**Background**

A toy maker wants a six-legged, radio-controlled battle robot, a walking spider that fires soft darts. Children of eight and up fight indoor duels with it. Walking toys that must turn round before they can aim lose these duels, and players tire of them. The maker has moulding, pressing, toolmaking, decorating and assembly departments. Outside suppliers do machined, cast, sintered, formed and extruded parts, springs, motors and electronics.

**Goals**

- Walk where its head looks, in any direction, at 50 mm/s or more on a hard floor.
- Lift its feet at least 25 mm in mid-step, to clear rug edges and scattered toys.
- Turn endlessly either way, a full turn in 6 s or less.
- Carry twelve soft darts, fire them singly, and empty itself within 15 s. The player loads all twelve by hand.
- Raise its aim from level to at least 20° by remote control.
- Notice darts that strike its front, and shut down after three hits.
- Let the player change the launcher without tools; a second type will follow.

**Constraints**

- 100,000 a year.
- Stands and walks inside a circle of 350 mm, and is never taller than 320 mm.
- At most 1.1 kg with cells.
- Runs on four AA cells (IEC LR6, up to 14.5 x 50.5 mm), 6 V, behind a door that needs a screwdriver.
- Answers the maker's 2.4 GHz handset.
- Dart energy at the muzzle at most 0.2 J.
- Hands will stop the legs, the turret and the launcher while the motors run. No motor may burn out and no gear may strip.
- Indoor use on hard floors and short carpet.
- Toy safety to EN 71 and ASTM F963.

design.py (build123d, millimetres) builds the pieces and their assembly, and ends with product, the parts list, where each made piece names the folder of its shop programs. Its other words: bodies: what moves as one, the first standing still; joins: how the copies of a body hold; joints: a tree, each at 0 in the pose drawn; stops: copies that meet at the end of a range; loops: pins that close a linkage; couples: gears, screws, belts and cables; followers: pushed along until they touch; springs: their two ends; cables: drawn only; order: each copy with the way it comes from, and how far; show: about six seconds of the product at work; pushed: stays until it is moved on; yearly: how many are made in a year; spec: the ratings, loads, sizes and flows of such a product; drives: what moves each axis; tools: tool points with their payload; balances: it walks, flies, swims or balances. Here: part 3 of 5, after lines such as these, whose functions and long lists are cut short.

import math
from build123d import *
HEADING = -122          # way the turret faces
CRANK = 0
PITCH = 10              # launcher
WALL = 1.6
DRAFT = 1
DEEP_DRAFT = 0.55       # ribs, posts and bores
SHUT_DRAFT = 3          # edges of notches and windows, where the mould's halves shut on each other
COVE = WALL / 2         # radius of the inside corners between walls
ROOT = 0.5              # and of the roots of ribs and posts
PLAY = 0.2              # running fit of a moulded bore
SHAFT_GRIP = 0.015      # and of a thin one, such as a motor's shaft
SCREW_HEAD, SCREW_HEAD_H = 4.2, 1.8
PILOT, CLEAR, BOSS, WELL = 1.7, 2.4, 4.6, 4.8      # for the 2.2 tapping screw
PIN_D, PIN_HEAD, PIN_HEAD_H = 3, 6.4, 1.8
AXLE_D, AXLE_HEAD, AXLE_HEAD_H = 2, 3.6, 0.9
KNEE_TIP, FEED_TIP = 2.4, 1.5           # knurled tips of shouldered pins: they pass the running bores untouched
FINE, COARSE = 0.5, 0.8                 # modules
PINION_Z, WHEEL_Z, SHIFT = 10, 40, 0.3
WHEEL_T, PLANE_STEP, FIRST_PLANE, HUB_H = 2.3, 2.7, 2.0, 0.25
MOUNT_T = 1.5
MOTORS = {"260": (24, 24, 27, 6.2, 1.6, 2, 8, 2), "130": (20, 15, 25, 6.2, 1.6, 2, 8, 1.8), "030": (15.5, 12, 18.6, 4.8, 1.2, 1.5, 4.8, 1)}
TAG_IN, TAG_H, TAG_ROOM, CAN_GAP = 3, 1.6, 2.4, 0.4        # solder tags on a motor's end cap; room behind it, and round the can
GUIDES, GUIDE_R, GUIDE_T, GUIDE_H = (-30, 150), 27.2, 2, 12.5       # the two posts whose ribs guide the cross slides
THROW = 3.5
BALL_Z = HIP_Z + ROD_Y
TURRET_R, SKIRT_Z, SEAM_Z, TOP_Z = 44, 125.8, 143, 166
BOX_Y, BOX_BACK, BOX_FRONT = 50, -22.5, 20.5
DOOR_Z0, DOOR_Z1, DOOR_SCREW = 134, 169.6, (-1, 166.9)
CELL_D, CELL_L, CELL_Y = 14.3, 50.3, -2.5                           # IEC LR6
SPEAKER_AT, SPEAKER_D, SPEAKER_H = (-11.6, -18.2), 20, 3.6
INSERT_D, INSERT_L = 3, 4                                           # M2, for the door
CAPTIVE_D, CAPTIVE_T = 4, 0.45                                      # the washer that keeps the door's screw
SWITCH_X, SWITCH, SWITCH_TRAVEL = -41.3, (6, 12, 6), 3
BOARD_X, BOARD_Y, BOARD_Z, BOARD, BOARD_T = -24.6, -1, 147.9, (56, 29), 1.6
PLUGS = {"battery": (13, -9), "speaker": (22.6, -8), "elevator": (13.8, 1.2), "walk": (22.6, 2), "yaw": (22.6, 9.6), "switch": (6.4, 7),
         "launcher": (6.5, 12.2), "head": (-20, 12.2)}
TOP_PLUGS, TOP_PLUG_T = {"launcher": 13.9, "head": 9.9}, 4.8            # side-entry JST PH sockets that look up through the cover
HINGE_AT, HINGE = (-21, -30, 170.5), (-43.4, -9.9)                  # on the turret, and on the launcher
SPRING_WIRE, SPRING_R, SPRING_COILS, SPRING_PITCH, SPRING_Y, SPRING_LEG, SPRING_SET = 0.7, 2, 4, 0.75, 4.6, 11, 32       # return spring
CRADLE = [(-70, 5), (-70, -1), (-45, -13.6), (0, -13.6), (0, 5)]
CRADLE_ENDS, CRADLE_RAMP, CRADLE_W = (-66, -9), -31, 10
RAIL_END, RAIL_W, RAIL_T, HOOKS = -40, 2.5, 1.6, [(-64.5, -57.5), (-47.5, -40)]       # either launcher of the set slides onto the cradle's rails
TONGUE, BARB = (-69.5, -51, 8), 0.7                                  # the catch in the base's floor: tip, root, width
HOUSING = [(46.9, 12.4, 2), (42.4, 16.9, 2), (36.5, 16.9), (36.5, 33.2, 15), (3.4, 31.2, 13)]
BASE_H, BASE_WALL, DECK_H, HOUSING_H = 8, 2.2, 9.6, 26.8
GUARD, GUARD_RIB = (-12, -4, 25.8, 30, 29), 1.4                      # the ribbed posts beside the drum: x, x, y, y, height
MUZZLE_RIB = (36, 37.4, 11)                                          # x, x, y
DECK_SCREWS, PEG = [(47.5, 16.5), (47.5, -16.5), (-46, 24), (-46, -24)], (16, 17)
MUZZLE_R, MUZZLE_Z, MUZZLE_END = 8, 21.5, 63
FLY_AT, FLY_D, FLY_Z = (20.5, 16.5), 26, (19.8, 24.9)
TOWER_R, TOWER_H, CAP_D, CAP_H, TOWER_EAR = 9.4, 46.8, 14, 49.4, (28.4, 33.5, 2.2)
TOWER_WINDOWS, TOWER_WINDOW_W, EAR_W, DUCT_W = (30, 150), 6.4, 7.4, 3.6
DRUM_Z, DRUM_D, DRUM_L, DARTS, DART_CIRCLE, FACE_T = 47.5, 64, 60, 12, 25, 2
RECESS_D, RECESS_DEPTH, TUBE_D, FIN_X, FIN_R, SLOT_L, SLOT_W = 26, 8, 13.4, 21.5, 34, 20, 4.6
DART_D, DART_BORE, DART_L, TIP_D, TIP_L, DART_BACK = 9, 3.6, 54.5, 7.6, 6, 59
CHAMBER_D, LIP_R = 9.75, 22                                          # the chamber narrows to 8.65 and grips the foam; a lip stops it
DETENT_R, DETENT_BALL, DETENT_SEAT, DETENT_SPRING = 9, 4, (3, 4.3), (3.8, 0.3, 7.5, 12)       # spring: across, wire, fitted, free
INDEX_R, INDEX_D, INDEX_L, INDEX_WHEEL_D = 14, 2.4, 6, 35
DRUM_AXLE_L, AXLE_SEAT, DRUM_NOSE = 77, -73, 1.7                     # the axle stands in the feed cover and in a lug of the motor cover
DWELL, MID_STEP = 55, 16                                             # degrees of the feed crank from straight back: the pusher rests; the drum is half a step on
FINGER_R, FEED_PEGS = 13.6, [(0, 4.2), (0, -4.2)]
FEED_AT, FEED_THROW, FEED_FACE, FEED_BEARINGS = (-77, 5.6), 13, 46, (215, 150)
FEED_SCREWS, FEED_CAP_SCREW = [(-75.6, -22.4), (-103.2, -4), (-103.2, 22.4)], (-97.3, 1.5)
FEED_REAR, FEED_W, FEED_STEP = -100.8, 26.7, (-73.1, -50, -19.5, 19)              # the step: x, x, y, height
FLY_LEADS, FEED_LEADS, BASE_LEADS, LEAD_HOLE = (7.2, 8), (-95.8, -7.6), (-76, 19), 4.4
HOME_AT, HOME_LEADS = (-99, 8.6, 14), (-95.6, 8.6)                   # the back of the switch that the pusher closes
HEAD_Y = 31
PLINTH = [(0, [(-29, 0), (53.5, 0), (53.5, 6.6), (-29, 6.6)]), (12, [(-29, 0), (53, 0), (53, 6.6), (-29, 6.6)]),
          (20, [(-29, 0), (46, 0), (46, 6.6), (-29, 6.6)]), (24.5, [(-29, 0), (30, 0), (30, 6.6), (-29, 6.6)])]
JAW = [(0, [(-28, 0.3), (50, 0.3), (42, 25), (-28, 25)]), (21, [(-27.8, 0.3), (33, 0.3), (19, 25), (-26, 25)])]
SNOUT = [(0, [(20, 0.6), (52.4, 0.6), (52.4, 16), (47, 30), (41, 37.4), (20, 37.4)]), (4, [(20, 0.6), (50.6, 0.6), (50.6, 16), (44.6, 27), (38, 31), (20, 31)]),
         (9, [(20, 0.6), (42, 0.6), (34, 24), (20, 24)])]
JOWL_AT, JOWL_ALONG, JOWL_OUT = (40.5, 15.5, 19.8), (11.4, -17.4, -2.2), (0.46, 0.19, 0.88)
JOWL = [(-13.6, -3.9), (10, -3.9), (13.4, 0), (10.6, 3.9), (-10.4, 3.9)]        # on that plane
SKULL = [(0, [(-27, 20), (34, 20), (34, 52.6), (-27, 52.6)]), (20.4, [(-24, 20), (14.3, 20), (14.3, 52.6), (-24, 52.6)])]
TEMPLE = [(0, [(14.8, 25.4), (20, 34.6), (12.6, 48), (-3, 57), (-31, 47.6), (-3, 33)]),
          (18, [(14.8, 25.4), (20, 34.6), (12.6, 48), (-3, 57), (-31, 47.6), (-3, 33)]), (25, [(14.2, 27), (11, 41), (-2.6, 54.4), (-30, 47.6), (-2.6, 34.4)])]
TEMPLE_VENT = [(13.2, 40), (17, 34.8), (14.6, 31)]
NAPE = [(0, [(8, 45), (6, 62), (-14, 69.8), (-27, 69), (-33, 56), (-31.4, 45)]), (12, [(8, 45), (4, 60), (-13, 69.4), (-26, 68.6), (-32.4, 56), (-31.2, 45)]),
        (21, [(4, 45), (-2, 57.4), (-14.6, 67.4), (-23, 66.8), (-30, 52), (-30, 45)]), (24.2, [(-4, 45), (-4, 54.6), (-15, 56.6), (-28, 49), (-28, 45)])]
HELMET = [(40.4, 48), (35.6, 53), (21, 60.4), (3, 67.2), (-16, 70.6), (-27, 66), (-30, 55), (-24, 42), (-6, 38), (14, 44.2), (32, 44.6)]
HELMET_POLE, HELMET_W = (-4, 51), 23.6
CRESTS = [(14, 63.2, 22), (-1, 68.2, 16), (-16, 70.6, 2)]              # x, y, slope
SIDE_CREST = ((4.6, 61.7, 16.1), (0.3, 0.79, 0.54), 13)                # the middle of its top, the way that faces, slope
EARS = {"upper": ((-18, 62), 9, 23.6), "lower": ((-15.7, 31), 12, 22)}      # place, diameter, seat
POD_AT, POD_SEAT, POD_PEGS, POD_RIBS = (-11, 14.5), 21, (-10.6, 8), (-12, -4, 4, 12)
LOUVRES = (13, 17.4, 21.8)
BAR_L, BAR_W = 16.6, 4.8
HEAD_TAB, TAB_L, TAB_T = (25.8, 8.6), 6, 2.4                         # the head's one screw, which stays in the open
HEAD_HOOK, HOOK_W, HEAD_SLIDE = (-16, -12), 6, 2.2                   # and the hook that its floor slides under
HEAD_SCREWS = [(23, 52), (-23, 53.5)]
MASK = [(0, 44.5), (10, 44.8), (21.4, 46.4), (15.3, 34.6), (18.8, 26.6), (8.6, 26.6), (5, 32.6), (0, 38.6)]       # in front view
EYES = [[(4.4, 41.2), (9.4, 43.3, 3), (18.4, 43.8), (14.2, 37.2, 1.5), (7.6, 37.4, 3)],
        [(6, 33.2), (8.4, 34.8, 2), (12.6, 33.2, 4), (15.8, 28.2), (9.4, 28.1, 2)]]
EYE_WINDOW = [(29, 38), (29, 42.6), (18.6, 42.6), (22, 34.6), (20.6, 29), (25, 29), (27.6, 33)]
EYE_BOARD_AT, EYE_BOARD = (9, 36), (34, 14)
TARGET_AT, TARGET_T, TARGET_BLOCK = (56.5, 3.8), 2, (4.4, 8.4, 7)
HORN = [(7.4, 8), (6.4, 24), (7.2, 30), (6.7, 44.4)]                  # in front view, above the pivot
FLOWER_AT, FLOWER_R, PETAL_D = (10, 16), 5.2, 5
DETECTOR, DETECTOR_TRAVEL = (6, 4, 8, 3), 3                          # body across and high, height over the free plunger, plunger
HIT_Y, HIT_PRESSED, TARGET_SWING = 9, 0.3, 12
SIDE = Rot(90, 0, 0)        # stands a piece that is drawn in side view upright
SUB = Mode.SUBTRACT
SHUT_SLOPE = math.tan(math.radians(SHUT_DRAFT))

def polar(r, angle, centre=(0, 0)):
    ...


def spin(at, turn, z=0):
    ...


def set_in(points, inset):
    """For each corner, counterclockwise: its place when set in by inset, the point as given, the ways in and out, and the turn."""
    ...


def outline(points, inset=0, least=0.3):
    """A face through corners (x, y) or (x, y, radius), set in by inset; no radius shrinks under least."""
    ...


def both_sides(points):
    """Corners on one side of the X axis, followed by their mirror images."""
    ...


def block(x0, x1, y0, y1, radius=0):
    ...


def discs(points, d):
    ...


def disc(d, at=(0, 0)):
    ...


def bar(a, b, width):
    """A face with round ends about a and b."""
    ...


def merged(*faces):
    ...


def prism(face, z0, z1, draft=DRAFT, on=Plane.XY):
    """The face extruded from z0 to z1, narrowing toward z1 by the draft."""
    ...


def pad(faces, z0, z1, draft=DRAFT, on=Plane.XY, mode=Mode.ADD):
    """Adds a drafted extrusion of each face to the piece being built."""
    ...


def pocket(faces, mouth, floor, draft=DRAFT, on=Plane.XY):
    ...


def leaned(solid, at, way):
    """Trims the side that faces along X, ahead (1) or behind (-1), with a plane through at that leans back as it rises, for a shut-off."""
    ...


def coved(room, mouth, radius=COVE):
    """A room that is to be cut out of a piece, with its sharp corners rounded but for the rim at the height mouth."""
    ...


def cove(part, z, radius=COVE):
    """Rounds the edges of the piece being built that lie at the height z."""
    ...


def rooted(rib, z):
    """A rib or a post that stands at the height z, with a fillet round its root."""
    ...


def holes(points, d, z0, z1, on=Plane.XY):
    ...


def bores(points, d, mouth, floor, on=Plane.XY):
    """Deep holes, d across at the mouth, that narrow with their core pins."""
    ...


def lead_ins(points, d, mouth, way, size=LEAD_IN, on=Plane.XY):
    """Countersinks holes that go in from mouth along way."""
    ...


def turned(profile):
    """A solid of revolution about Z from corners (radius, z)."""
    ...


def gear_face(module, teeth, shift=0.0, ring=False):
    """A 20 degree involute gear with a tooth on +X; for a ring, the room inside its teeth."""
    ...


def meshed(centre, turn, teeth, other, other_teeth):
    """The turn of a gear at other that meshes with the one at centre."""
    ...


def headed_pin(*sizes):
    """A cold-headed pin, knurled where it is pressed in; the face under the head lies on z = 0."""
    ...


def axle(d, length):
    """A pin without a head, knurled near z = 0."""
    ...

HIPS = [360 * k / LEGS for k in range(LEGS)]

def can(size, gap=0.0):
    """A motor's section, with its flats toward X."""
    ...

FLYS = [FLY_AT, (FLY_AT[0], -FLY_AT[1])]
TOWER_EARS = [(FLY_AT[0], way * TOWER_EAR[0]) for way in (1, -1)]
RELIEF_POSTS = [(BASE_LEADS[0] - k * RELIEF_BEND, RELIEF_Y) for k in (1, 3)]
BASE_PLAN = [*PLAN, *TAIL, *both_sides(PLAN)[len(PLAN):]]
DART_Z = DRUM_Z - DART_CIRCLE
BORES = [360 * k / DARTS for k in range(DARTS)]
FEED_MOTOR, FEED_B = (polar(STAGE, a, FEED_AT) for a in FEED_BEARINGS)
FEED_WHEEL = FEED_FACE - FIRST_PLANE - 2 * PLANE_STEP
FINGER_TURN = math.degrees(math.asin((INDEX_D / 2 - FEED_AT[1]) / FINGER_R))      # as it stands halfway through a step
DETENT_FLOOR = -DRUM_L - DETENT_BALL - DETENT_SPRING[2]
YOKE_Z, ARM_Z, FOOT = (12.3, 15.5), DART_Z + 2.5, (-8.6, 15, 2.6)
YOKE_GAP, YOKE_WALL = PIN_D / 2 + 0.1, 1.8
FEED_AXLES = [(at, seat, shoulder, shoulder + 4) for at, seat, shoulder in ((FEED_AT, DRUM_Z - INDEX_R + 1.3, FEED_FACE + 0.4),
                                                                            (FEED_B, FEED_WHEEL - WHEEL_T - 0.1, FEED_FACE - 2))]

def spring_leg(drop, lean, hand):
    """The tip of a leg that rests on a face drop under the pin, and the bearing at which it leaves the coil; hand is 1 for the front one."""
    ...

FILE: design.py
SPRING_LEGS = [spring_leg(HINGE_AT[2] - TOP_Z, -PITCH, -1), spring_leg(HINGE[1] - CRADLE[2][1] - WALL, 0, 1)]
SPRING_WRAP = 360 * SPRING_COILS + SPRING_LEGS[0][1] - SPRING_LEGS[1][1]
SPRING_ENDS = (0, -SPRING_PITCH * SPRING_WRAP / 360)


def make_return_spring():
    """Round the elevation pin, one leg on the turret and one in the cradle. Above 19 degrees the launcher's weight alone would tip it backward. Drawn in side view."""
    r = SPRING_WIRE / 2
    with BuildPart() as spring:
        pad(disc(2 * (SPRING_R + r + 0.02)) - disc(2 * (SPRING_R - r - 0.02)), SPRING_ENDS[1] - r - 0.02, r + 0.02, 0)
        for (tip, leaves), z in zip(SPRING_LEGS, SPRING_ENDS):
            root = polar(SPRING_R, leaves)
            add(Solid.make_cylinder(r, math.dist(root, tip), Plane((*root, z), z_dir=Vector(*tip) - Vector(*root))))
    return spring.part


def make_launcher_base():
    with BuildPart() as base:
        pad(outline(BASE_PLAN), BASE_H, 0)
        pocket(outline(BASE_PLAN, BASE_WALL, 1.4), BASE_H, BASE_WALL)
        cove(base, BASE_WALL, BASE_WALL / 2)
        pad(discs([*DECK_SCREWS, *FEED_SCREWS], BOSS + 0.8), BASE_H, 0)
        pad(disc(7, PEG), 0, -1.2)
        pad(disc(3.4, PEG), -1.2, -7)
        pocket(disc(4.2, PEG), BASE_WALL, 0.4)
        bores([*DECK_SCREWS, *FEED_SCREWS], PILOT + 0.05, BASE_H, 1.1)
        # Two ribs run along the cradle's rails and stop on their ends; four lips reach under them, each below a window for its steel
        inner, outer, under = CRADLE_W + 0.3, CRADLE_W + RAIL_W + 0.15, -RAIL_T - 0.12
        for way in (1, -1):
            rib = [(HOOKS[0][0], outer), (RAIL_END + 0.02, outer), (RAIL_END + 0.02, inner), (RAIL_END + WALL, inner), (RAIL_END + WALL, outer + WALL),
                   (HOOKS[0][0], outer + WALL)]
            pad(outline([(x, way * y) for x, y in rib]), 0, under - WALL, 0)
            for x0, x1 in HOOKS:
                pad(outline([(x0, way * (outer + 0.1)), (x0 + 1, way * inner), (x1 + 0.1, way * inner), (x1 + 0.1, way * (outer + 0.1))]), under, under - WALL, 0)
                pocket(block(x0 - 0.3, min(x1 + 0.4, RAIL_END + 0.02), way * (inner - 0.3), way * outer), BASE_WALL, 0, 0)
        # A tongue clicks behind the cradle, with 6 N on and 14 N off
        (tip, root, wide), catch = TONGUE, CRADLE_ENDS[0] - 0.03
        pocket((block(tip - 1.1, root, -wide / 2 - 1.1, wide / 2 + 1.1) - block(tip, root + 1, -wide / 2, wide / 2)).faces()[0], BASE_WALL, 0, 0)
        pad(outline([(catch, 0), (catch - BARB / math.tan(math.radians(50)), -BARB), (tip + 1.6, -BARB), (tip + 0.2, 0)]), 1 - wide / 2, wide / 2 - 1, 0, Plane.XZ)
        holes([BASE_LEADS], LEAD_HOLE, 0, BASE_WALL)
        # Two posts take the pull on the leads off their solder joints, and the deck keeps the leads on them
        add([rooted(prism(face, BASE_WALL, BASE_H - 0.1, DEEP_DRAFT), BASE_WALL) for face in discs(RELIEF_POSTS, BOSS)])
        bores(RELIEF_POSTS, CLEAR, BASE_H, BASE_WALL)
    return base.part


def arch(r, z0, centre=MUZZLE_Z):
    """A round top on leaning sides, drawn in front view."""
    flare = (centre - z0) * SHUT_SLOPE
    crown = Edge.make_three_point_arc(*(polar(r, a, (0, centre)) for a in (SHUT_DRAFT, 90, 180 - SHUT_DRAFT)))
    sides = [crown @ 1, Vector(-r - flare, z0), Vector(r + flare, z0), crown @ 0]
    return Face(Wire([crown, *(Edge.make_line(a, b) for a, b in zip(sides, sides[1:]))]))


def muzzle():
    """The muzzle from outside, down to the deck's underside and before its lips are shaped."""
    return leaned(prism(arch(MUZZLE_R, BASE_H), HOUSING[-1][0], MUZZLE_END + 2, 0, Plane.YZ), (MUZZLE_END, 0, MUZZLE_Z + 1), 1)


def barrel():
    """The dart's way from the drum through the muzzle."""
    return leaned(prism(arch(MUZZLE_R - WALL, BASE_H), 0, MUZZLE_END + 2, 0, Plane.YZ), (HOUSING[-1][0] - 0.8, 0, BASE_H), -1)


def make_launcher_deck():
    """The deck with the flywheel housing and the muzzle."""
    rear, front = HOUSING[-1][0], HOUSING[0][0]
    lips = prism(outline([(front - 2, DECK_H + 1), (MUZZLE_END - 6, DECK_H + 1, 3), (MUZZLE_END - 4, MUZZLE_Z - 3, 3), (MUZZLE_END, MUZZLE_Z + 1, 2),
                          (MUZZLE_END, 32), (rear + 0.6, 32), (rear + 0.2, DECK_H + 1)]), -12, 12, 0, Plane.XZ)
    with BuildPart() as deck:
        pad(outline(BASE_PLAN), BASE_H, DECK_H)
        pad(outline(both_sides(HOUSING)), DECK_H, HOUSING_H)
        add(rooted(prism(outline(both_sides(HOUSING[-2:])), DECK_H, HOUSING_H), DECK_H) & prism(block(0, rear + 8, -40, 40), DECK_H, DECK_H + 2 * ROOT, 0))
        add(muzzle() & lips)
        pad(block(*MUZZLE_RIB[:2], -MUZZLE_RIB[2], MUZZLE_RIB[2]), HOUSING_H, MUZZLE_Z + MUZZLE_R + 0.4, 0)
        pad(discs([*DECK_SCREWS, *FEED_SCREWS], BOSS + 0.8), BASE_H, DECK_H)
        add([coved(prism(outline(both_sides(HOUSING), WALL - 0.03, 1.2), BASE_H, HOUSING_H - MOUNT_T), BASE_H), barrel()], mode=SUB)
        x0, x1, near, far, top = GUARD
        for way in (1, -1):
            pad(block(x0, x1, way * near, way * (near + WALL)), DECK_H, top, DEEP_DRAFT)
            gusset = prism(outline([(way * near, DECK_H), (way * far, DECK_H), (way * (near + WALL + 0.4), top), (way * near, top)]), x0, x1, 0, Plane.YZ)
            add([prism(block(x, x + GUARD_RIB, way * near, way * (far + 1)), DECK_H, top, DEEP_DRAFT) & gusset for x in (x0, x1 - GUARD_RIB)])
        # Seats of the motors, posts for their cover, and the pusher's guide
        flats = MOTORS["030"][1] / 2 + 0.05
        pad([block(x + way * flats, x + way * (flats + 1.1), y - 2, y + 2) for x, y in FLYS for way in (1, -1)], HOUSING_H, HOUSING_H + 2.4, 0)
        holes(FLYS, MOTORS["030"][3] + 0.1, BASE_H, HOUSING_H)
        pad(discs(TOWER_EARS, BOSS), HOUSING_H, TOWER_EAR[1], DEEP_DRAFT)
        bores(TOWER_EARS, PILOT + 0.05, TOWER_EAR[1], HOUSING_H - MOUNT_T)
        guide = (FEED_REAR + 2.6, FEED_AT[0] + FEED_THROW + FOOT[1])
        add(rooted(prism(block(*guide, -3.4, 3.4), DECK_H, DECK_H + FOOT[2], 0), DECK_H))
        pocket(block(guide[0] - 1, guide[1] + 1, -2.15, 2.15), DECK_H + FOOT[2], DECK_H, 0)
        holes([*DECK_SCREWS, *FEED_SCREWS], CLEAR, BASE_H, DECK_H + 1)
        pad(disc(4.8, FLY_LEADS), HOUSING_H - MOUNT_T, BASE_H, DEEP_DRAFT)        # walls the leads off from the flywheel
        bores([FLY_LEADS], 2.7, HOUSING_H, BASE_H)
        holes([FEED_LEADS, HOME_LEADS], 3, BASE_H, DECK_H)
        # A saddle that the drum lands on if a hand leans on it, and the seat of the home switch
        saddle = rooted(prism(block(-FACE_T + 0.2, -0.2, -21, 21), DECK_H, DART_Z + 1, DEEP_DRAFT), DECK_H)
        add(saddle - prism(disc(DRUM_D + 1, (0, DRUM_Z)), -5, 5, 0, Plane.YZ))
        x, y, z = HOME_AT
        half = DETECTOR[0] / 2 + 0.02
        pad([block(x, x + DETECTOR[1] + 0.6, y + way * half, y + way * (half + 1.3)) for way in (1, -1)], DECK_H, z + 1.5, DEEP_DRAFT)
        pad(block(x + 0.1, x + 1.5, y - half - 0.5, y + half + 0.5), DECK_H, z - half, DEEP_DRAFT)
    return deck.part


def make_flywheel():
    low, high = FLY_Z
    r = FLY_D / 2
    with BuildPart() as wheel:
        add(turned([(0, high), (r - 0.1, high), (r, DART_Z), (r - 0.1, low), (r - 1.5, low), (r - 1.6, high - 1.4, COVE), (2.4, high - 1.4, COVE),
                    (2.3, low + 1), (0, low + 1)]))
        holes([(0, 0)], MOTORS["030"][5] - SHAFT_GRIP, low, high)
    return wheel.part


WEB_REAR, WEB_FRONT, LUG_Z, LUG_R = HOUSING[-1][0] + 1.2, FLY_AT[0] + 7.6, DRUM_Z - 7, 3.8


def web(inset):
    """Between the two towers, seen from above."""
    return block(WEB_REAR + inset, WEB_FRONT - inset, inset - FLY_AT[1] + 2, FLY_AT[1] - 2 - inset, 2)


def ear_plan(at, grow=0.0):
    out = math.copysign(1, at[1])
    return bar((at[0], at[1] - out), (at[0], out * (FLY_AT[1] + 6)), EAR_W + 2 * grow)


def under_ears():
    return [prism(ear_plan(at, (TOWER_EAR[1] - HOUSING_H) * SHUT_SLOPE), HOUSING_H, TOWER_EAR[1], SHUT_DRAFT) for at in TOWER_EARS]

def lug_rooms():
    """Under the lug for the drum's axle, and the axle's slot in it."""
    half = LUG_R + (DRUM_Z - HOUSING_H) * SHUT_SLOPE + 0.1
    under = prism(block(-1, 8, -half, half), HOUSING_H, LUG_Z, SHUT_DRAFT) & prism(block(-2, WEB_REAR + 0.3, -8, 8), HOUSING_H, LUG_Z, DEEP_DRAFT)
    return [under, prism(arch(PIN_D / 2 + 0.05, LUG_Z - 1, DRUM_Z), 0, WEB_REAR + 0.1, 0, Plane.YZ)]


def muzzle_room():
    return prism(arch(MUZZLE_R + 0.1, HOUSING_H - 8), 0, 40, 0, Plane.YZ)


def tower_windows(at):
    """At the foot of a tower, they let air to its motor."""
    window = block(TOWER_R - 2.6, TOWER_R + 1.5, -TOWER_WINDOW_W / 2, TOWER_WINDOW_W / 2)
    return [prism(spin(at, math.copysign(a, at[1])) * window, HOUSING_H, TOWER_EAR[1] - 0.5, SHUT_DRAFT) for a in TOWER_WINDOWS]


def make_motor_cover():
    """Two towers over the flywheel motors."""
    (x, y), (_, ear, ear_t) = FLY_AT, TOWER_EAR
    with BuildPart() as cover:
        pad(discs(FLYS, 2 * TOWER_R), HOUSING_H, TOWER_H, DEEP_DRAFT)
        pad(web(0), HOUSING_H, TOWER_H - 0.6, DEEP_DRAFT)
        pad(discs(FLYS, CAP_D), TOWER_H, CAP_H, 3)
        fillet(cover.edges().group_by(Axis.Z)[-1], 1.4)
        pad(block(x + 6, x + 9, -0.7, 0.7), HOUSING_H, TOWER_H - 1, DEEP_DRAFT)
        # Each ear stands on two ribs, astride its post
        for (u, v), ribs in zip(TOWER_EARS, under_ears()):
            out = math.copysign(1, v)
            pad(ear_plan((u, v)), ear, ear + ear_t)
            add(ribs)
            pocket([block(u - BOSS / 2 - 0.2, u + BOSS / 2 + 0.2, out * (y + TOWER_R - 0.1), v), block(u - EAR_W, u + EAR_W, v - out, v + out * EAR_W)],
                   HOUSING_H, ear, DEEP_DRAFT)
        # The lug that holds the drum's axle down, and a duct for the leads
        lug = prism(arch(LUG_R, LUG_Z, DRUM_Z), DRUM_NOSE + 0.1, WEB_REAR + 1.5, 0, Plane.YZ)
        add(lug & prism(block(DRUM_NOSE + 0.15, WEB_REAR + 1.4, -5, 5), LUG_Z, DRUM_Z + 5, DEEP_DRAFT))
        add(lug_rooms(), mode=SUB)
        pad(block(x - DUCT_W / 2 - 1.3, x + DUCT_W / 2 + 1.3, -y, y), TOWER_H - 1, CAP_H - 1.4, 3)
        seat = HOUSING_H + MOTORS["030"][2] + 0.05      # bears on the rim of the motor's end cap, which leaves room for a small radius only
        add([coved(prism(face, HOUSING_H, seat, DEEP_DRAFT), HOUSING_H, 0.3) for face in discs(FLYS, 2 * TOWER_R - 2.6)], mode=SUB)
        add(coved(prism(web(1.4), HOUSING_H, TOWER_H - 2, DEEP_DRAFT), HOUSING_H, 0.7), mode=SUB)
        add([coved(prism(face, TOWER_H - 3, CAP_H - 1.4, 3), TOWER_H - 3, 0.7) for face in discs(FLYS, CAP_D - 3)], mode=SUB)
        add(coved(prism(block(x - DUCT_W / 2, x + DUCT_W / 2, -y, y), TOWER_H - 3, CAP_H - 2.7), TOWER_H - 3, 0.7), mode=SUB)
        add([muzzle_room(), *(window for at in FLYS for window in tower_windows(at))], mode=SUB)
        holes(TOWER_EARS, CLEAR, ear, ear + ear_t)
    return cover.part


def drum_slots():
    """One in the rear of each chamber, for the pusher's blade."""
    slit = block(DART_CIRCLE + 3, DART_CIRCLE + 9, -SLOT_W / 2, SLOT_W / 2)
    return [prism(Rot(0, 0, a) * slit, -DRUM_L, SLOT_L - DRUM_L, SHUT_DRAFT) for a in BORES]


def make_drum():
    """Twelve chambers; drawn about its axle, with Z along the line of fire and the drum's face on z = 0."""
    tubes, rear = [polar(DART_CIRCLE, a) for a in BORES], -DRUM_L
    fin = outline(both_sides([(DART_CIRCLE, 5.9), (DART_CIRCLE + 7.4, 5.6, 6), (FIN_R + 1, 0, 2.4)]))
    with BuildPart() as core:
        pad(disc(2 * DART_CIRCLE - 4.6), -FACE_T, rear + 2 * WALL, DEEP_DRAFT)
        for at in tubes:
            pocket(disc(TUBE_D + 0.4, at), rear, 0, DEEP_DRAFT)
        cove(core, rear + 2 * WALL)
    with BuildPart() as drum:
        for end in (-FACE_T, rear):
            pad(disc(2 * DART_CIRCLE + 5), -FIN_X, end, DEEP_DRAFT)
            for at in tubes:
                pad(disc(TUBE_D, at), -FIN_X, end, DEEP_DRAFT)
        add(core.part, mode=SUB)
        pad([Rot(0, 0, a) * fin for a in BORES], -FIN_X, 1.4 - FIN_X, 0)
        bores(tubes, CHAMBER_D, -FACE_T, rear)
        pad(disc(2 * LIP_R), rear, -DART_BACK, 0)
        add(drum_slots(), mode=SUB)
        pocket(index_disc(0.1), rear, rear + WALL)
        holes([(0, 0)], RECESS_D, rear, rear + 2 * WALL)
    return drum.part


def index_disc(gap=0.0):
    """Round, with a flat that clocks it in the drum."""
    r = INDEX_WHEEL_D / 2 + gap
    return (disc(2 * r) & block(-2 * r, r - 1, -2 * r, 2 * r)).faces()[0]


def make_index_wheel():
    """The drum's rear hub, with a pin and a seat for the detent ball for each chamber."""
    rear, (throat, mouth) = -DRUM_L, DETENT_SEAT
    seat = turned([(0, rear), (mouth / 2, rear), (throat / 2, rear + (mouth - throat) / 2), (throat / 2, rear + WALL), (0, rear + WALL)])
    with BuildPart() as wheel:
        pad(index_disc(), rear, rear + WALL)
        pad(disc(6.4), rear + WALL, rear + 4)
        holes([(0, 0)], PIN_D + PLAY, rear, rear + 4)
        add([Pos(*polar(DETENT_R, a)) * seat for a in BORES], mode=SUB)
        pad([disc(INDEX_D, polar(INDEX_R, a + 180 / DARTS)) for a in BORES], rear, rear - INDEX_L, DEEP_DRAFT)
    return wheel.part


def make_drum_face():
    with BuildPart() as face:
        pad(disc(DRUM_D), -FACE_T, 0)
        pad(disc(RECESS_D + 3), -FACE_T, -RECESS_DEPTH - WALL)
        pad([disc(2.6, polar(DART_CIRCLE + 3.9, a + 180 / DARTS)) for a in BORES[::4]], -FACE_T, -FACE_T - 1.6, 0)
        fillet(face.edges().filter_by_position(Axis.Z, -FACE_T - 0.01, 0.01 - FACE_T).sort_by(SortBy.LENGTH)[-2], COVE)
        add(coved(prism(disc(RECESS_D), 0, -RECESS_DEPTH), 0), mode=SUB)
        pocket([disc(DART_D + 1.6, polar(DART_CIRCLE, a)) for a in BORES], 0, -FACE_T, 5)
        pad(disc(6.2), -RECESS_DEPTH, DRUM_NOSE, DEEP_DRAFT)
        bores([(0, 0)], PIN_D + PLAY + 0.2, -RECESS_DEPTH - WALL, DRUM_NOSE)
        lead_ins([(0, 0)], PIN_D + PLAY + 0.2, -RECESS_DEPTH - WALL, 1, 0.6)
    return face.part


FEED_AXLE, FEED_PIN = ((AXLE_D, tip - seat, AXLE_HEAD, AXLE_HEAD_H, FEED_TIP, shoulder - seat) for _, seat, shoulder, tip in FEED_AXLES)


def make_drum_axle():
    return axle(PIN_D, DRUM_AXLE_L)


def make_feed_axle():
    return headed_pin(*FEED_AXLE)


def make_feed_pin():
    return headed_pin(*FEED_PIN)


def make_detent_spring():
    across, wire, fitted, _ = DETENT_SPRING
    with BuildPart() as spring:
        pad(disc(across) - disc(across - 2 * wire), 0, fitted, 0)
    return spring.part


def make_dart():
    with BuildPart() as dart:
        pad(disc(DART_D) - disc(DART_BORE), 0, DART_L, 0)
    return dart.part


def make_dart_tip():
    with BuildPart() as tip:
        add(turned([(0, -4), (DART_BORE / 2 - 0.08, -4), (DART_BORE / 2 - 0.03, 0), (TIP_D / 2, 0), (TIP_D / 2 - 0.1, TIP_L, 3.3), (0, TIP_L)]))
        bores([(0, 0)], 1.6, -4, TIP_L - 2.4)
    return tip.part


def make_feed_wheel():
    with BuildPart() as wheel:
        pad(gear_face(FINE, WHEEL_Z, -SHIFT), FEED_WHEEL - WHEEL_T, FEED_WHEEL, 0)
        pad(disc(4), FEED_WHEEL, FEED_WHEEL + HUB_H + 0.05, 0)
        holes([(0, 0)], AXLE_D + 0.12, FEED_WHEEL - WHEEL_T, FEED_WHEEL + 1)
        holes(FEED_PEGS, AXLE_D + 0.08, FEED_WHEEL - WHEEL_T, FEED_WHEEL)
    return wheel.part


CRANK_ARM = Rot(0, 0, 180 - MID_STEP - FINGER_TURN)


def over_crank_arm():
    """The leaning room between the feed crank's arm and its top; the arm's upright is a slice of it."""
    top, arm = FEED_WHEEL - WHEEL_T, ARM_Z + 2.4
    return prism(CRANK_ARM * bar((7, 0), (FEED_THROW, 0), 3.3 + 2 * (top - arm) * SHUT_SLOPE), top, arm, SHUT_DRAFT)


def make_feed_crank():
    """Keyed under the feed wheel by two pegs: a finger steps the drum and, opposite, a pin works the pusher."""
    top, finger, arm = FEED_WHEEL - WHEEL_T, DRUM_Z - INDEX_R + 0.4, CRANK_ARM
    with BuildPart() as crank:
        pad(disc(12), top, finger + 1, 0)
        pad(discs(FEED_PEGS, AXLE_D), top, FEED_WHEEL - 0.1, 0)
        pad(outline([(3, 3.4), (FINGER_R - 0.7, 3.4), (FINGER_R, 0), (3, 0)]), finger + 1, finger - 1, 0)
        add(over_crank_arm() & prism(arm * block(0, 8.6, -4, 4), ARM_Z, top, DEEP_DRAFT))
        pad(arm * bar((7, 0), (FEED_THROW, 0), 3.3), ARM_Z + 2.4, ARM_Z, 0)
        pad(arm * disc(PIN_D + 0.2, (FEED_THROW, 0)), ARM_Z, YOKE_Z[0] + 0.4, DEEP_DRAFT)
        holes([(0, 0)], AXLE_D + 0.12, finger, top)
    return crank.part


def under_pusher():
    """The leaning room under the pusher's rod, ahead of its blade."""
    y = -FEED_AT[1]
    return prism(block(FOOT[1] - FEED_THROW, 1 - FEED_AT[0] - DRUM_L, y - 5.5, y + 5.5), YOKE_Z[0], DART_Z, SHUT_DRAFT)


def make_pusher():
    """A Scotch yoke with the rod that feeds a dart to the flywheels; drawn at home, about the crank's axle.
    The middle of its slot follows the crank's circle, so the rod waits clear of the drum from 60 degrees before straight back to 60 after.
    The finger is among the pins from -17 to 47. The home switch closes at -62 and the crank comes to rest near -45, where a hand turns the drum to load it."""
    (low, high), (tail, toe, _), y = YOKE_Z, FOOT, -FEED_AT[1]
    home, tip, sole = -FEED_THROW, -FEED_AT[0] - DRUM_L - 0.9, DECK_H + 0.05
    knee = polar(FEED_THROW, 180 - DWELL)

    def track(half):
        fan = outline([(0, 0), polar(2 * FEED_THROW, 180 - DWELL), (-3 * FEED_THROW, 0), polar(2 * FEED_THROW, 180 + DWELL)])
        bow = ((disc(2 * (FEED_THROW + half)) - disc(2 * (FEED_THROW - half))) & fan).faces()[0]
        return merged(bow, *(bar((knee[0], way * knee[1]), (knee[0], way * (FEED_THROW + 0.6)), 2 * half) for way in (1, -1)))

    with BuildPart() as pusher:
        pad(track(YOKE_GAP + YOKE_WALL), low, high, 0)
        pad(block(home + tail, home + toe, y - 2, y + 2), low, sole, 0)
        # The blade passes the slot under a chamber; fins bring the chamber into line, and a pad bears on the middle of the dart's end
        add(prism(block(home + 4.4, home + toe + 0.6, y - 1.3, y + 1.3), low, DART_Z + 1.8, DEEP_DRAFT) - under_pusher())
        pad(block(home + toe - 1, tip - 0.5, y - 1.15, y + 1.15), DART_Z - 2.4, DART_Z + 1.8, 0)
        pad(Pos(0, y) * outline(both_sides([(home + toe + 0.5, 1), (home + toe + 1.5, 4.1), (tip - 6, 4.1), (tip - 1, 3)])), DART_Z - 0.7, DART_Z + 0.7, 0)
        pad((disc(6.8, (y, DART_Z)) & block(-20, 20, 0, DART_Z + 2.6)).faces()[0], tip - 1.5, tip, 0, Plane.YZ)
        pocket(track(YOKE_GAP), high, low, 0)
    return pusher.part


def feed_tiers():
    """The feed cover's two upper steps from outside; their open fronts lean."""
    step, low, high = YOKE_Z[1] + 0.15 + WALL, -DRUM_L - 1, -DRUM_L - INDEX_L + 0.6
    return [leaned(prism(block(FEED_REAR, low + 1, -14.6, FEED_W), DECK_H, step, DEEP_DRAFT), (low, 0, DECK_H), 1),
            leaned(prism(block(FEED_REAR + 0.2, high + 1, -11.6, FEED_W - 2.1), step, FEED_FACE, DEEP_DRAFT), (high, 0, step), 1)]


def make_feed_cover():
    """Three steps high. It holds the pusher down, and carries the feed gears under its roof and the drum's axle on top."""
    rear, roof, thrust, shoulder = FEED_REAR, FEED_FACE - MOUNT_T, -DRUM_L - 0.05, YOKE_Z[1] + 0.15
    back, front, edge, height = FEED_STEP
    step = [(back, -10), (back, -FEED_W, 2), (front, -FEED_W, 2), (front, edge, 2), (thrust - 2, edge), (thrust - 2, -10)]
    with BuildPart() as cover:
        pad(outline(step), DECK_H, height)
        add(feed_tiers())
        pad([bar((x, y), (x + 3, y), BOSS + 0.4) for x, y in FEED_SCREWS], DECK_H, DECK_H + WALL, 0)
        add(coved(prism(outline(step, WALL, COVE + 0.3), DECK_H, height - WALL), DECK_H), mode=SUB)
        ledges = prism(block(rear + WALL - 0.1, thrust + 3, -13, FEED_W - WALL), DECK_H, shoulder, DEEP_DRAFT)
        add(ledges.fillet(COVE, ledges.edges().filter_by(Axis.X).group_by(Axis.Z)[-1]), mode=SUB)
        add(coved(prism(block(rear + WALL + 0.1, thrust, -10, FEED_W - 3.7), shoulder, roof, DEEP_DRAFT), shoulder), mode=SUB)
        add(prism(arch(3.6, roof, DRUM_Z), FEED_AT[0], thrust + 0.2, 0, Plane.YZ) & prism(block(FEED_AT[0], thrust + 0.02, -5, 5), roof,
                DRUM_Z + 5, DEEP_DRAFT))
        add(Pos(0, DETENT_R) * (prism(arch(3.3, roof, DRUM_Z), DETENT_FLOOR - 1.4, thrust + 0.2, 0,
                                      Plane.YZ) & prism(block(DETENT_FLOOR - 1.4, thrust - 0.2, -5, 5), roof, DRUM_Z + 5, DEEP_DRAFT)))
        pad(block(-DRUM_L - INDEX_L - 2.6, -DRUM_L - INDEX_L - 1, -11, FEED_W - 2.7), FEED_FACE, DRUM_Z + 2.5, DEEP_DRAFT)
        bores([(DETENT_R, DRUM_Z)], DETENT_BALL + 0.3, thrust - 0.2, DETENT_FLOOR, Plane.YZ)
        bores([(0, DRUM_Z)], PIN_D + 0.18, thrust + 0.02, AXLE_SEAT, Plane.YZ)
        for at, _, _, tip in FEED_AXLES:
            pad(disc(4.4, at), FEED_FACE, tip + 0.2, DEEP_DRAFT)
        pad(disc(4, FEED_AT), roof, roof - 0.15, 0)
        pad(disc(4, FEED_B), roof, FEED_WHEEL + PLANE_STEP + HUB_H + 0.1, 0)
        pad(disc(BOSS, FEED_CAP_SCREW), roof, roof - 4, DEEP_DRAFT)
        for at, _, stop, tip in FEED_AXLES:
            holes([at], AXLE_D + 0.02, FEED_WHEEL, stop)
            holes([at], FEED_TIP - SHAFT_GRIP, stop, tip + 1)
        holes([FEED_MOTOR], MOTORS["030"][3] + 0.1, roof, FEED_FACE)
        holes([FEED_CAP_SCREW], PILOT, roof - 4, FEED_FACE)
        holes([FEED_LEADS], 2.6, roof, FEED_FACE)
        holes(FEED_SCREWS, CLEAR, DECK_H, DECK_H + WALL)
    return cover.part


def make_feed_motor_cap():
    """A collar bears on the motor's end cap; round it is room for tags, joints and capacitor."""
    seat, at, tail = FEED_FACE + MOTORS["030"][2] + 0.1, Pos(*FEED_MOTOR), MOTORS["030"][6]
    top = seat + TAG_ROOM
    with BuildPart() as cap:
        pad([at * can("030", CAN_GAP + 1.3), bar(FEED_MOTOR, FEED_LEADS, 5.6)], FEED_FACE, top + 1.3, DEEP_DRAFT)
        pad(bar(FEED_MOTOR, FEED_CAP_SCREW, BOSS + 0.4), FEED_FACE, FEED_FACE + 1.5, 0)
        pocket([at * can("030", CAN_GAP), bar(FEED_MOTOR, FEED_LEADS, 3)], FEED_FACE, top, DEEP_DRAFT)
        pad(disc(tail + 2.3, FEED_MOTOR), top, seat, 0)
        cove(cap, top, 0.65)
        holes([FEED_MOTOR], tail + 0.2, seat, top + 1.3)
        holes([FEED_CAP_SCREW], CLEAR, FEED_FACE, FEED_FACE + 1.5)
    return cap.part


# ======== Head. Halves are parted at z = 0; side is 1 for the right one, which takes the screw heads.

JOWL_PLANE = Plane(JOWL_AT, Vector(JOWL_ALONG), Vector(JOWL_ALONG).cross(Vector(JOWL_OUT).cross(Vector(JOWL_ALONG))))
NOSE_X, TEMPLE_X, SKULL_W = SKULL[0][1][1][0], SKULL[1][1][1][0], SKULL[1][0]
FACE_WAY = Vector(TEMPLE_X - SKULL_W * math.tan(math.radians(DRAFT)) - NOSE_X, 0, SKULL_W).normalized()
FACE_PLANE = Plane((NOSE_X, 0, 0), -FACE_WAY, Vector(0, 1, 0).cross(FACE_WAY))
LENS_T, MASK_T = 1.05, 1.1
HIT_X = TARGET_AT[0] - TARGET_BLOCK[0] / 2 - DETECTOR[2] + HIT_PRESSED - 0.02       # the back of the switch


def facets(rows, wall=0.0):
    """A drafted, faceted body through rows of (z, corners), or the room inside it."""
    points = [(c.X, c.Y, p[2] if len(p) > 2 else z) for z, corners in rows for c, p, *_ in set_in(corners, z * math.tan(math.radians(DRAFT)))]
    solid = ConvexPolyhedron(points, mode=Mode.PRIVATE).solid().clean()
    for face in solid.faces() if wall else ():
        if face.normal_at().Z > -0.99:
            solid = solid.split(Plane(face).offset(-wall), Keep.BOTTOM)
    return solid


def facet_room(rows, wall):
    """The room inside a faceted body, with every corner rounded by half the wall."""
    return facets(rows, 1.5 * wall).offset_3d([], wall / 2, kind=Kind.ARC)


def helmet(wall=0.0):
    """Lofted outward through ever smaller copies of its side view."""
    pole, rim = Vector(*HELMET_POLE), [c for c, *_ in set_in(HELMET, wall)]
    levels = [(math.sin(t) * (HELMET_W - wall), math.cos(t) ** 0.95 * (1 - 0.14 * math.sin(t))) for t in (math.radians(13 * k) for k in range(7))]
    return Solid.make_loft([Wire([Edge.make_spline([pole + (p - pole) * size + Vector(0, 0, z) for p in rim], periodic=True)]) for z, size in levels])


def jowl_rows():
    top = [tuple(JOWL_PLANE.from_local_coords(p)) for p in JOWL]
    return [(0, [(20, 1.6), *(tuple(JOWL_PLANE.from_local_coords((c.X, c.Y)))[:2] for c, *_ in [*set_in(JOWL, -0.45)][1:]), (20, 25.4)]), (0, top)]


def seam_notches(side):
    """Open to the seam: for the turret's tab and hook and, on the right, the head's plug, whose lead is laid in."""
    notch = lambda x0, x1, y1, deep: prism(outline([(x0, -1), (x1, -1), (x1, y1), (x0, y1)], -deep * SHUT_SLOPE), 0, deep, SHUT_DRAFT)
    notches = [notch(HEAD_TAB[0] - TAB_L / 2 - HEAD_SLIDE - 0.2, HEAD_TAB[0] + TAB_L / 2 + 0.3, 3.2, TAB_T / 2 + 0.1),
               notch(HEAD_HOOK[0] + 1.2 - HEAD_SLIDE, HEAD_HOOK[1] + 0.05, 3.2, HOOK_W / 2 + 0.15)]
    plug = notch(PLINTH[0][1][0][0] - 1, BOARD_X - BOARD_T + 0.8, 4.5, HEAD_Y - BOARD_Y + PLUGS["head"][0] + TOP_PLUGS["head"] / 2 + 0.6)
    return [*notches, plug] if side > 0 else notches


def head_windows(side):
    """Behind the eyes, at the temple and, on the left, for the lug of the door's screw."""
    windows = [prism(outline(EYE_WINDOW), 20, 3), prism(outline(TEMPLE_VENT), 26, 12, SHUT_DRAFT)]
    lug = prism(block(DOOR_SCREW[0] - 3.5 - HEAD_SLIDE, DOOR_SCREW[0] + 3.5, -3, DOOR_Z1 - TOP_Z + 1.4), 26, BOX_Y - HEAD_Y - 7.3, SHUT_DRAFT)
    return windows if side > 0 else [*windows, lug]


def make_head(side):
    x, y = TARGET_AT
    across, high, _, button = DETECTOR
    hollow = [PLINTH, JAW, SNOUT, jowl_rows(), SKULL, TEMPLE, NAPE]
    tabs, (ear, ear_d, ear_seat) = [HEAD_TAB], EARS["upper"]
    board_x, board_y = EYE_BOARD_AT
    door_room = lambda wall: prism(block(BOX_BACK - 0.5 - wall, BOX_FRONT + 0.5 + wall, -3, DOOR_Z1 - TOP_Z + 1.4 + wall), 26, BOX_Y - HEAD_Y - 0.1 - wall)
    with BuildPart() as room:
        add([coved(facets(rows, WALL), 0) for rows in (PLINTH, JAW, SNOUT, SKULL)])
        add([facet_room(rows, WALL) for rows in (jowl_rows(), TEMPLE)])
        add([facets(NAPE, WALL), helmet(WALL + 0.1), prism(disc(ear_d - 1.6, ear), 10, ear_seat - WALL, 5)])
        add((Pos(0, -1.5) * facets(jowl_rows(), WALL)) & prism(block(20, 50, 2.2, 7), 0, 20))
        # Screw bosses, ribs for the eye board and the seat of the hit switch
        pad(discs(tabs, WELL + 3.2 if side > 0 else BOSS + 0.6), 26, TAB_T / 2 + 0.02, DEEP_DRAFT, mode=SUB)
        pad(discs(HEAD_SCREWS, WELL + 3.2 if side > 0 else BOSS + 0.6), 26, 0, DEEP_DRAFT, mode=SUB)
        pad([block(board_x - 4.6, board_x + 3, board_y - 0.75, board_y + 0.75), block(board_x - 1.55, board_x - 0.05, board_y - 9.4, board_y + 9.4)], 26,
            EYE_BOARD[0] / 2 - 2.5, DEEP_DRAFT, mode=SUB)
        pad([block(HIT_X - 1.6, HIT_X, 0, HIT_Y + 4.4), *(block(HIT_X - 1, x, HIT_Y + v - 0.85, HIT_Y + v + 0.85) for v in (-3.6, 0, 3.6))], 26, 0,
            DEEP_DRAFT, mode=SUB)
        if side < 0:
            add(door_room(WALL - 0.3), mode=SUB)
    with BuildPart() as head:
        add([*(facets(rows) for rows in hollow), helmet(), prism(disc(ear_d + 2.4, ear), 8, ear_seat, 5)])
        pad(disc(EARS["lower"][1] - 0.6, EARS["lower"][0]), SKULL_W - 1, EARS["lower"][2], 0)
        pad([spin((u, v), -slope) * outline([(-4.6, -2.6), (5.4, -2.6), (4.4, 1.1, 1), (-3.6, 2.1, 1)]) for u, v, slope in CRESTS], 0, 3.4, 12)
        top, faces, slope = SIDE_CREST
        crest = prism(spin(top[:2], -slope) * outline([(-6.6, -1.4), (6.6, -1.4), (5, 1.4), (-6.6, 1.4)]), 6, 22).split(Plane(top, z_dir=faces), Keep.BOTTOM)
        add(crest.chamfer(0.8, None, [max(crest.edges(), key=lambda edge: edge.center().Z)]))       # a land for the feather edge
        add([facets([(0, [(30, v - 1.2), (46 - 0.36 * v, v - 1.2), (45.4 - 0.36 * v, v + 1.2), (30, v + 1.2)]),
                     (13.4, [(30, v - 1.2), (42.6 - 0.36 * v, v - 1.2), (42 - 0.36 * v, v + 1.2), (30, v + 1.2)])]) for v in LOUVRES])
        pad(bar((x - 5, y), TARGET_AT, 2 * y - 0.4), TARGET_BLOCK[1] / 2 + 0.2, 11, 2)
        pad(block(x - 8, PLINTH[0][1][1][0], 0.2, 2 * y - 0.2), 0, TARGET_BLOCK[1] / 2 + 0.2, 0)
        add(room.part, mode=SUB)
        bores([TARGET_AT], PIN_D + PLAY + 0.1, 0, 9.3)
        pocket(block(HIT_X - 0.05, HIT_X + high + 0.05, HIT_Y - across / 2 - 0.05, HIT_Y + across / 2 + 0.05), 0, across / 2, 0)
        holes([(0, HIT_Y)], button + 0.4, HIT_X, x, Plane((0, 0, 0), (0, 0, -1), (1, 0, 0)))
        pocket(block(HIT_X - 2, HIT_X, HIT_Y - 1.4, HIT_Y + 1.4), 0, 1.4, 0)
        pocket(block(board_x - BOARD_T - 0.05, board_x + 0.05, board_y - EYE_BOARD[1] / 2 - 0.05, board_y + EYE_BOARD[1] / 2 + 0.05), 10,
               EYE_BOARD[0] / 2 + 0.05, 0)
        add([*seam_notches(side), *head_windows(side)], mode=SUB)
        holes([ear, EARS["lower"][0]], 3.05, 18, 26)
        holes([(POD_AT[0] + u, POD_AT[1]) for u in POD_PEGS], 2.45, POD_SEAT - 3, 26)
        if side > 0:
            bores(tabs, WELL + 0.5, 26, TAB_T / 2 + 2)
            bores(HEAD_SCREWS, WELL + 0.5, 26, 2)
            holes([*tabs, *HEAD_SCREWS], CLEAR, 0, 5)
        else:
            bores(tabs, PILOT + 0.1, TAB_T / 2, 16)
            bores(HEAD_SCREWS, PILOT + 0.1, 0, 12)
            add(door_room(0), mode=SUB)
            mirror(about=Plane.XY, mode=Mode.REPLACE)
    return head.part


def make_head_right():
    return make_head(1)


def make_head_left():
    return make_head(-1)


def on_face(points):
    """Corners given in front view, laid on the slanting face."""
    return [(-(p[0] - (LENS_T + MASK_T) * FACE_PLANE.z_dir.Z) / FACE_WAY.Z, *p[1:]) for p in points]


def face_plate(side):
    """Mitres the plate being built at the nose."""
    split(bisect_by=FACE_PLANE.location.inverse() * Plane.XY.offset(0.03), keep=Keep.TOP)
    if side < 0:
        mirror(about=Plane.XY, mode=Mode.REPLACE)


def make_mask(side):
    with BuildPart() as mask:
        pad(outline(on_face(MASK)), LENS_T, LENS_T + MASK_T, 0)
        pocket([outline(on_face(eye)) for eye in EYES], LENS_T, LENS_T + MASK_T, 0)
        face_plate(side)
    return mask.part


def make_lens(side):
    with BuildPart() as lens:
        pad(outline(on_face(MASK), 0.4), 0, LENS_T, 0)
        pad([outline(on_face(eye), 0.08) for eye in EYES], LENS_T, LENS_T + MASK_T - 0.3, 0)
        face_plate(side)
    return lens.part


def make_mask_right():
    return make_mask(1)


def make_mask_left():
    return make_mask(-1)


def make_lens_right():
    return make_lens(1)


def make_lens_left():
    return make_lens(-1)


def ear_cap(d):
    """A spoked disc on a peg."""
    with BuildPart() as ear:
        pad(disc(d), 0, 2.4, 4)
        pocket(disc(d - 2.6) - disc(3), 2.4, 1.6, 0)
        pad([Rot(0, 0, a) * block(1, d / 2 - 1, -0.5, 0.5) for a in HIPS], 1.6, 2.2, 0)
        pad(disc(3), 0, -2, 0)
    return ear.part


def make_upper_ear():
    return ear_cap(EARS["upper"][1])


def make_lower_ear():
    return ear_cap(EARS["lower"][1])


def make_pod():
    """The ribbed pod on either side of the jaw."""
    box = lambda x0, x1, h: [(x0, -h), (x1, -h), (x1, h), (x0, h)]
    shell = [(0, both_sides([(25, 2.6), (15, 7.3), (-16, 7.3)])), (2.2, both_sides([(20, 3.4), (15, 7.3), (-16, 7.3)])), (4.9, box(-15.4, 14, 4.4))]
    with BuildPart() as pod:
        add(facets(shell))
        add([facets([(0, box(x - 1.9, x + 1.9, 8.1)), (3, box(x - 1.9, x + 1.9, 8.1)), (6.2, box(x - 1.5, x + 1.5, 4.8))]) for x in POD_RIBS])
        add([Pos(0, y) * facets([(0, box(13, 25.4 - abs(y), 0.8)), (1.2, box(13, 25.4 - abs(y), 0.8)), (5.4, box(13, 15, 0.7))]) for y in (-2.9, 0, 2.9)])
        add(facet_room(shell, 1.3), mode=SUB)
        pad([disc(2.4, (u, 0)) for u in POD_PEGS], 4, -1.5, DEEP_DRAFT)
    return pod.part


def make_cheek_bar():
    with BuildPart() as strip:
        pad(bar((-BAR_L / 2, 0), (BAR_L / 2, 0), BAR_W), 0, 1.3, 20)
    return strip.part


def make_target():
    """Stands before the chin; a dart that strikes it presses the hit switch. Drawn in front view about its pivot."""
    deep, wide, high = TARGET_BLOCK
    half = TARGET_T / 2
    frame = both_sides([(high - 1, 4), (high + 1, 9), (24, 8), (30, 8.6), (HORN[-1][1], 8.2), (HORN[-1][1], 5.2), (HORN[-1][1] - 1.6, 5.2)])
    window = both_sides([(high + 3.4, 2.2, 1.5), (high + 5, 4), (24, 3.4), (30, 3.8), (31, 1.5)])
    upright = lambda points: outline([(p[1], p[0], *p[2:]) for p in points])
    with BuildPart() as target:
        pad(upright(frame), -half, half, 0)
        pocket(upright(window), -half, half, 0)
        for way in (1, -1):
            spine = [(way * u, v) for u, v in HORN]
            pad(merged(*(bar(a, b, 3.2) for a, b in zip(spine, spine[1:]))), -half, half + 1.6, 0)
            centre = (way * FLOWER_AT[0], FLOWER_AT[1])
            pad(merged(*discs([polar(FLOWER_R, 90 - way * a, centre) for a in (10, 63, 117, 170)], PETAL_D + 0.4)), -half + 0.2, half - 0.2, 0)
            pad(block(-wide / 2, wide / 2, -3.2, high, 0.6), 0, way * deep / 2, 0)
        pad(Pos(0, 35.5) * Face(Wire([Edge.make_ellipse(3.2, 4.6)])), -half, half + 0.5, 0)
        pad(block(-2, 2, -3.2, -1.8), 0, PLINTH[0][1][1][0] - TARGET_AT[0] + 0.04, 0)
        pad(disc(PIN_D), -8.8, 8.8, 0, Plane.YZ)
    return target.part


def make_eye_board():
    """The plain board for two green lamps and the socket for the head's leads."""
    with BuildPart() as board:
        pad(block(-EYE_BOARD[0] / 2, EYE_BOARD[0] / 2, -EYE_BOARD[1] / 2, EYE_BOARD[1] / 2), 0, BOARD_T, 0)
    return board.part


# ======== Standard parts

def screw(d, length):
    """Pan-head tapping screw with a cross recess."""
    head, height = {2.2: (SCREW_HEAD, SCREW_HEAD_H), 2.6: (4.9, 2.15)}[d]
    with BuildPart() as part:
        add(turned([(0, -length), (0.1 * d, -length), (d / 2, 0.8 * d - length), (d / 2, 0), (head / 2, 0), (head / 2, 0.58 * height), (head / 3, height),
                    (0, height)]))
        pocket([block(-0.5 * d, 0.5 * d, -0.25, 0.25), block(-0.25, 0.25, -0.5 * d, 0.5 * d)], height, 0.7, 0)
    return part.part


def machine_screw(length):
    """ISO 7045 M2."""
    with BuildPart() as part:
        add(turned([(0, -length), (0.75, -length), (1, 0.25 - length), (1, 0), (2, 0), (2, 0.7), (1.2, 1.6), (0, 1.6)]))
        pocket([block(-1, 1, -0.25, 0.25), block(-0.25, 0.25, -1, 1)], 1.6, 0.6, 0)
    return part.part


def insert():
    """Brass, M2, set in hot."""
    with BuildPart() as part:
        pad(disc(INSERT_D) - disc(2), -INSERT_L, 0, 0)
    return part.part


def captive_washer():
    """Nylon, bore 1.7 when free: the M2 screw is driven through it, and then stays in the door."""
    with BuildPart() as part:
        pad(disc(CAPTIVE_D) - disc(2), 0, CAPTIVE_T, 0)
    return part.part


def ball():
    with BuildPart() as part:
        Sphere(DETENT_BALL / 2)
    return part.part


def cell():
    """IEC LR6, its minus end on z = 0."""
    with BuildPart() as part:
        pad(disc(CELL_D), 0, CELL_L - 1.7, 0)
        pad(disc(5.1), 0, CELL_L, 0)
    return part.part


def speaker():
    with BuildPart() as part:
        pad(disc(SPEAKER_D), 0, SPEAKER_H - 1.2, 0)
        pad(disc(SPEAKER_D * 0.6), 0, SPEAKER_H, 0)
        pocket(disc(SPEAKER_D - 2.4), 0, 0.6, 0)
    return part.part


def slide_switch():
    """Its front lies on x = 0 and its top on z = 0."""
    deep, long, high = SWITCH
    with BuildPart() as part:
        pad(block(0, deep, -long / 2, long / 2), 0, -high, 0)
        pocket(block(0, 1, -1.55 - SWITCH_TRAVEL / 2, 1.55 + SWITCH_TRAVEL / 2), -1.45, 1.45 - high, 0)
        pocket(block(1, 2.6, -2.55 - SWITCH_TRAVEL / 2, 2.55 + SWITCH_TRAVEL / 2), -0.95, 0.95 - high, 0)
    return part.part

def switch_slider():
    with BuildPart() as part:
        pad(block(-4.6, 1.1, -1.5, 1.5), -1.5, 1.5 - SWITCH[2], 0)
        pad(block(1.04, 2.56, -2.5, 2.5), -1, 1 - SWITCH[2], 0)
    return part.part


def detector():
    """A plunger switch, its back on z = 0. It closes after 1 of its travel."""
    across, high, _, plunger = DETECTOR
    with BuildPart() as part:
        pad(block(-across / 2, across / 2, -across / 2, across / 2), 0, high, 0)
        holes([(0, 0)], plunger + 0.1, 1, high)
        holes([(0, 0)], plunger + 1.1, 0.3, high - 0.3)
    return part.part


def detector_plunger():
    _, high, over, plunger = DETECTOR
    with BuildPart() as part:
        pad(disc(plunger), high - 0.3, over, 0)
        pad(disc(plunger + 1), DETECTOR_TRAVEL + 0.3, high - 0.3, 0)
    return part.part


# ======== Where the copies stand, how they move and in which order they go together

places, bodies, joints, loops, couples, joins, drives, cables, order = {}, {"cage": []}, [], [], [], [], [], [], []
UP, DOWN, FLIP = (0, 0, 1), (0, 0, -1), Rot(180, 0, 0)


def point(frame, *at):
    return [round(v, 4) for v in (frame * Pos(*at)).position]


def way(frame, *direction):
    return [round(v, 6) for v in (frame * Pos(*direction)).position - frame.position]


def put(piece, body, at, *fits):
    """Places one more copy, with its joins as (other copy, kind), and gives its name."""
    places.setdefault(piece, []).append(at)
    name = f"{piece}-{len(places[piece])}"
    bodies.setdefault(body, []).append(name)
    joins.extend([name, other, kind] for other, kind in fits)
    return name


def fit(steps, piece, body, at, source=UP, travel=40, *fits):
    """Places a copy and lists the step in which it comes from source, a direction of its own."""
    name = put(piece, body, at, *fits)
    steps.append({"put": [name], "from": way(at, *source), "travel": travel})
    return name


def group(name, steps, into, source, travel):
    into += [{"group": name, "steps": steps}, {"put": [f"@{name}"], "from": source, "travel": travel}]


def hinge(name, on, at, **more):
    """A hinge about the Z axis of at; the body that it moves has its name."""
    joints.append({"name": name, "type": "hinge", "on": on, "moves": name, "at": point(at, 0, 0, 0), "axis": way(at, *UP), **more})


def slide(name, on, at, direction, **more):
    joints.append({"name": name, "type": "slide", "on": on, "moves": name, "at": point(at, 0, 0, 0), "axis": way(at, *direction), **more})


def gearing(follows, drive, teeth, drive_teeth, between):
    couples.append({"follows": follows, "drive": drive, "ratio": -drive_teeth / teeth, "between": between})


def come(steps, copies, source, travel=40):
    """Lists copies that are placed already, one a step."""
    steps += [{"put": [copy], "from": source, "travel": travel} for copy in copies]


def gear_train(name, on, frame, face, last, stations, size, sense=Pos(), flats=0, slowest=(), teeth=(PINION_Z, WHEEL_Z)):
    """Places the clusters that lead back from a wheel to the motor, whose shaft points down from face.
    last: that wheel's joint, copy, axle and turn; stations: the axle of each cluster, then the motor; slowest: the pieces of the first clusters, pinion before wheel;
    teeth: of the slowest mesh. Gives the clusters, the motor's two parts and its pinion."""
    joint, copy, at, turn = last
    gears = []
    for k, here in enumerate(stations):
        left, (small, large) = len(stations) - 1 - k, (PINION_Z, WHEEL_Z) if k else teeth
        turn, height = meshed(at, turn, large, here, small), face - (FIRST_PLANE + (left - 1) * PLANE_STEP if left else 0)
        body, place = f"{name} gear {left}" if left else f"{name} rotor", frame * spin(here, turn, height) * FLIP
        pieces = slowest[k] if k < len(slowest) else ["Cluster gear" if left else "Feed pinion" if size == "030" else "Motor pinion"]
        stage = [put(piece, body, place) for piece in pieces]
        gears += stage
        hinge(body, on, frame * Pos(*here, height - 1) * sense)
        gearing(body, joint, small, large, [stage[0], copy])
        joint, copy, at = body, gears[-1], here
    parts = [put(f"Motor {size}", on, frame * spin(at, flats, face) * FLIP), put(f"Rotor {size}", joint, place)]
    joins.append([copy, parts[1], "press"])
    return gears[:-1], parts, copy


def mount_motor(steps, parts, pinion, source):
    come(steps, [parts[0]], source)
    steps[-1]["put"] = parts
    come(steps, [pinion], [-v for v in source], 12)


def drive(joint, by, rated, peak, speed):
    drives.append({"joint": joint, "by": by, "rated": rated, "peak": peak, "speed": speed})


TURRET = Rot(0, 0, HEADING)
WALK = TURRET * SIDE
AHEAD, RIGHT = way(TURRET, 1, 0, 0), way(TURRET, 0, -1, 0)


def carrier_place(sign):
    """Its middle follows the crank pins, and the cross slide keeps it from turning."""
    ahead, up = polar(sign * THROW, CRANK)
    return Pos(*polar(ahead, HEADING), BALL_Z + up) * Rot(0, 0, GUIDES[sign < 0] - GUIDES[0])
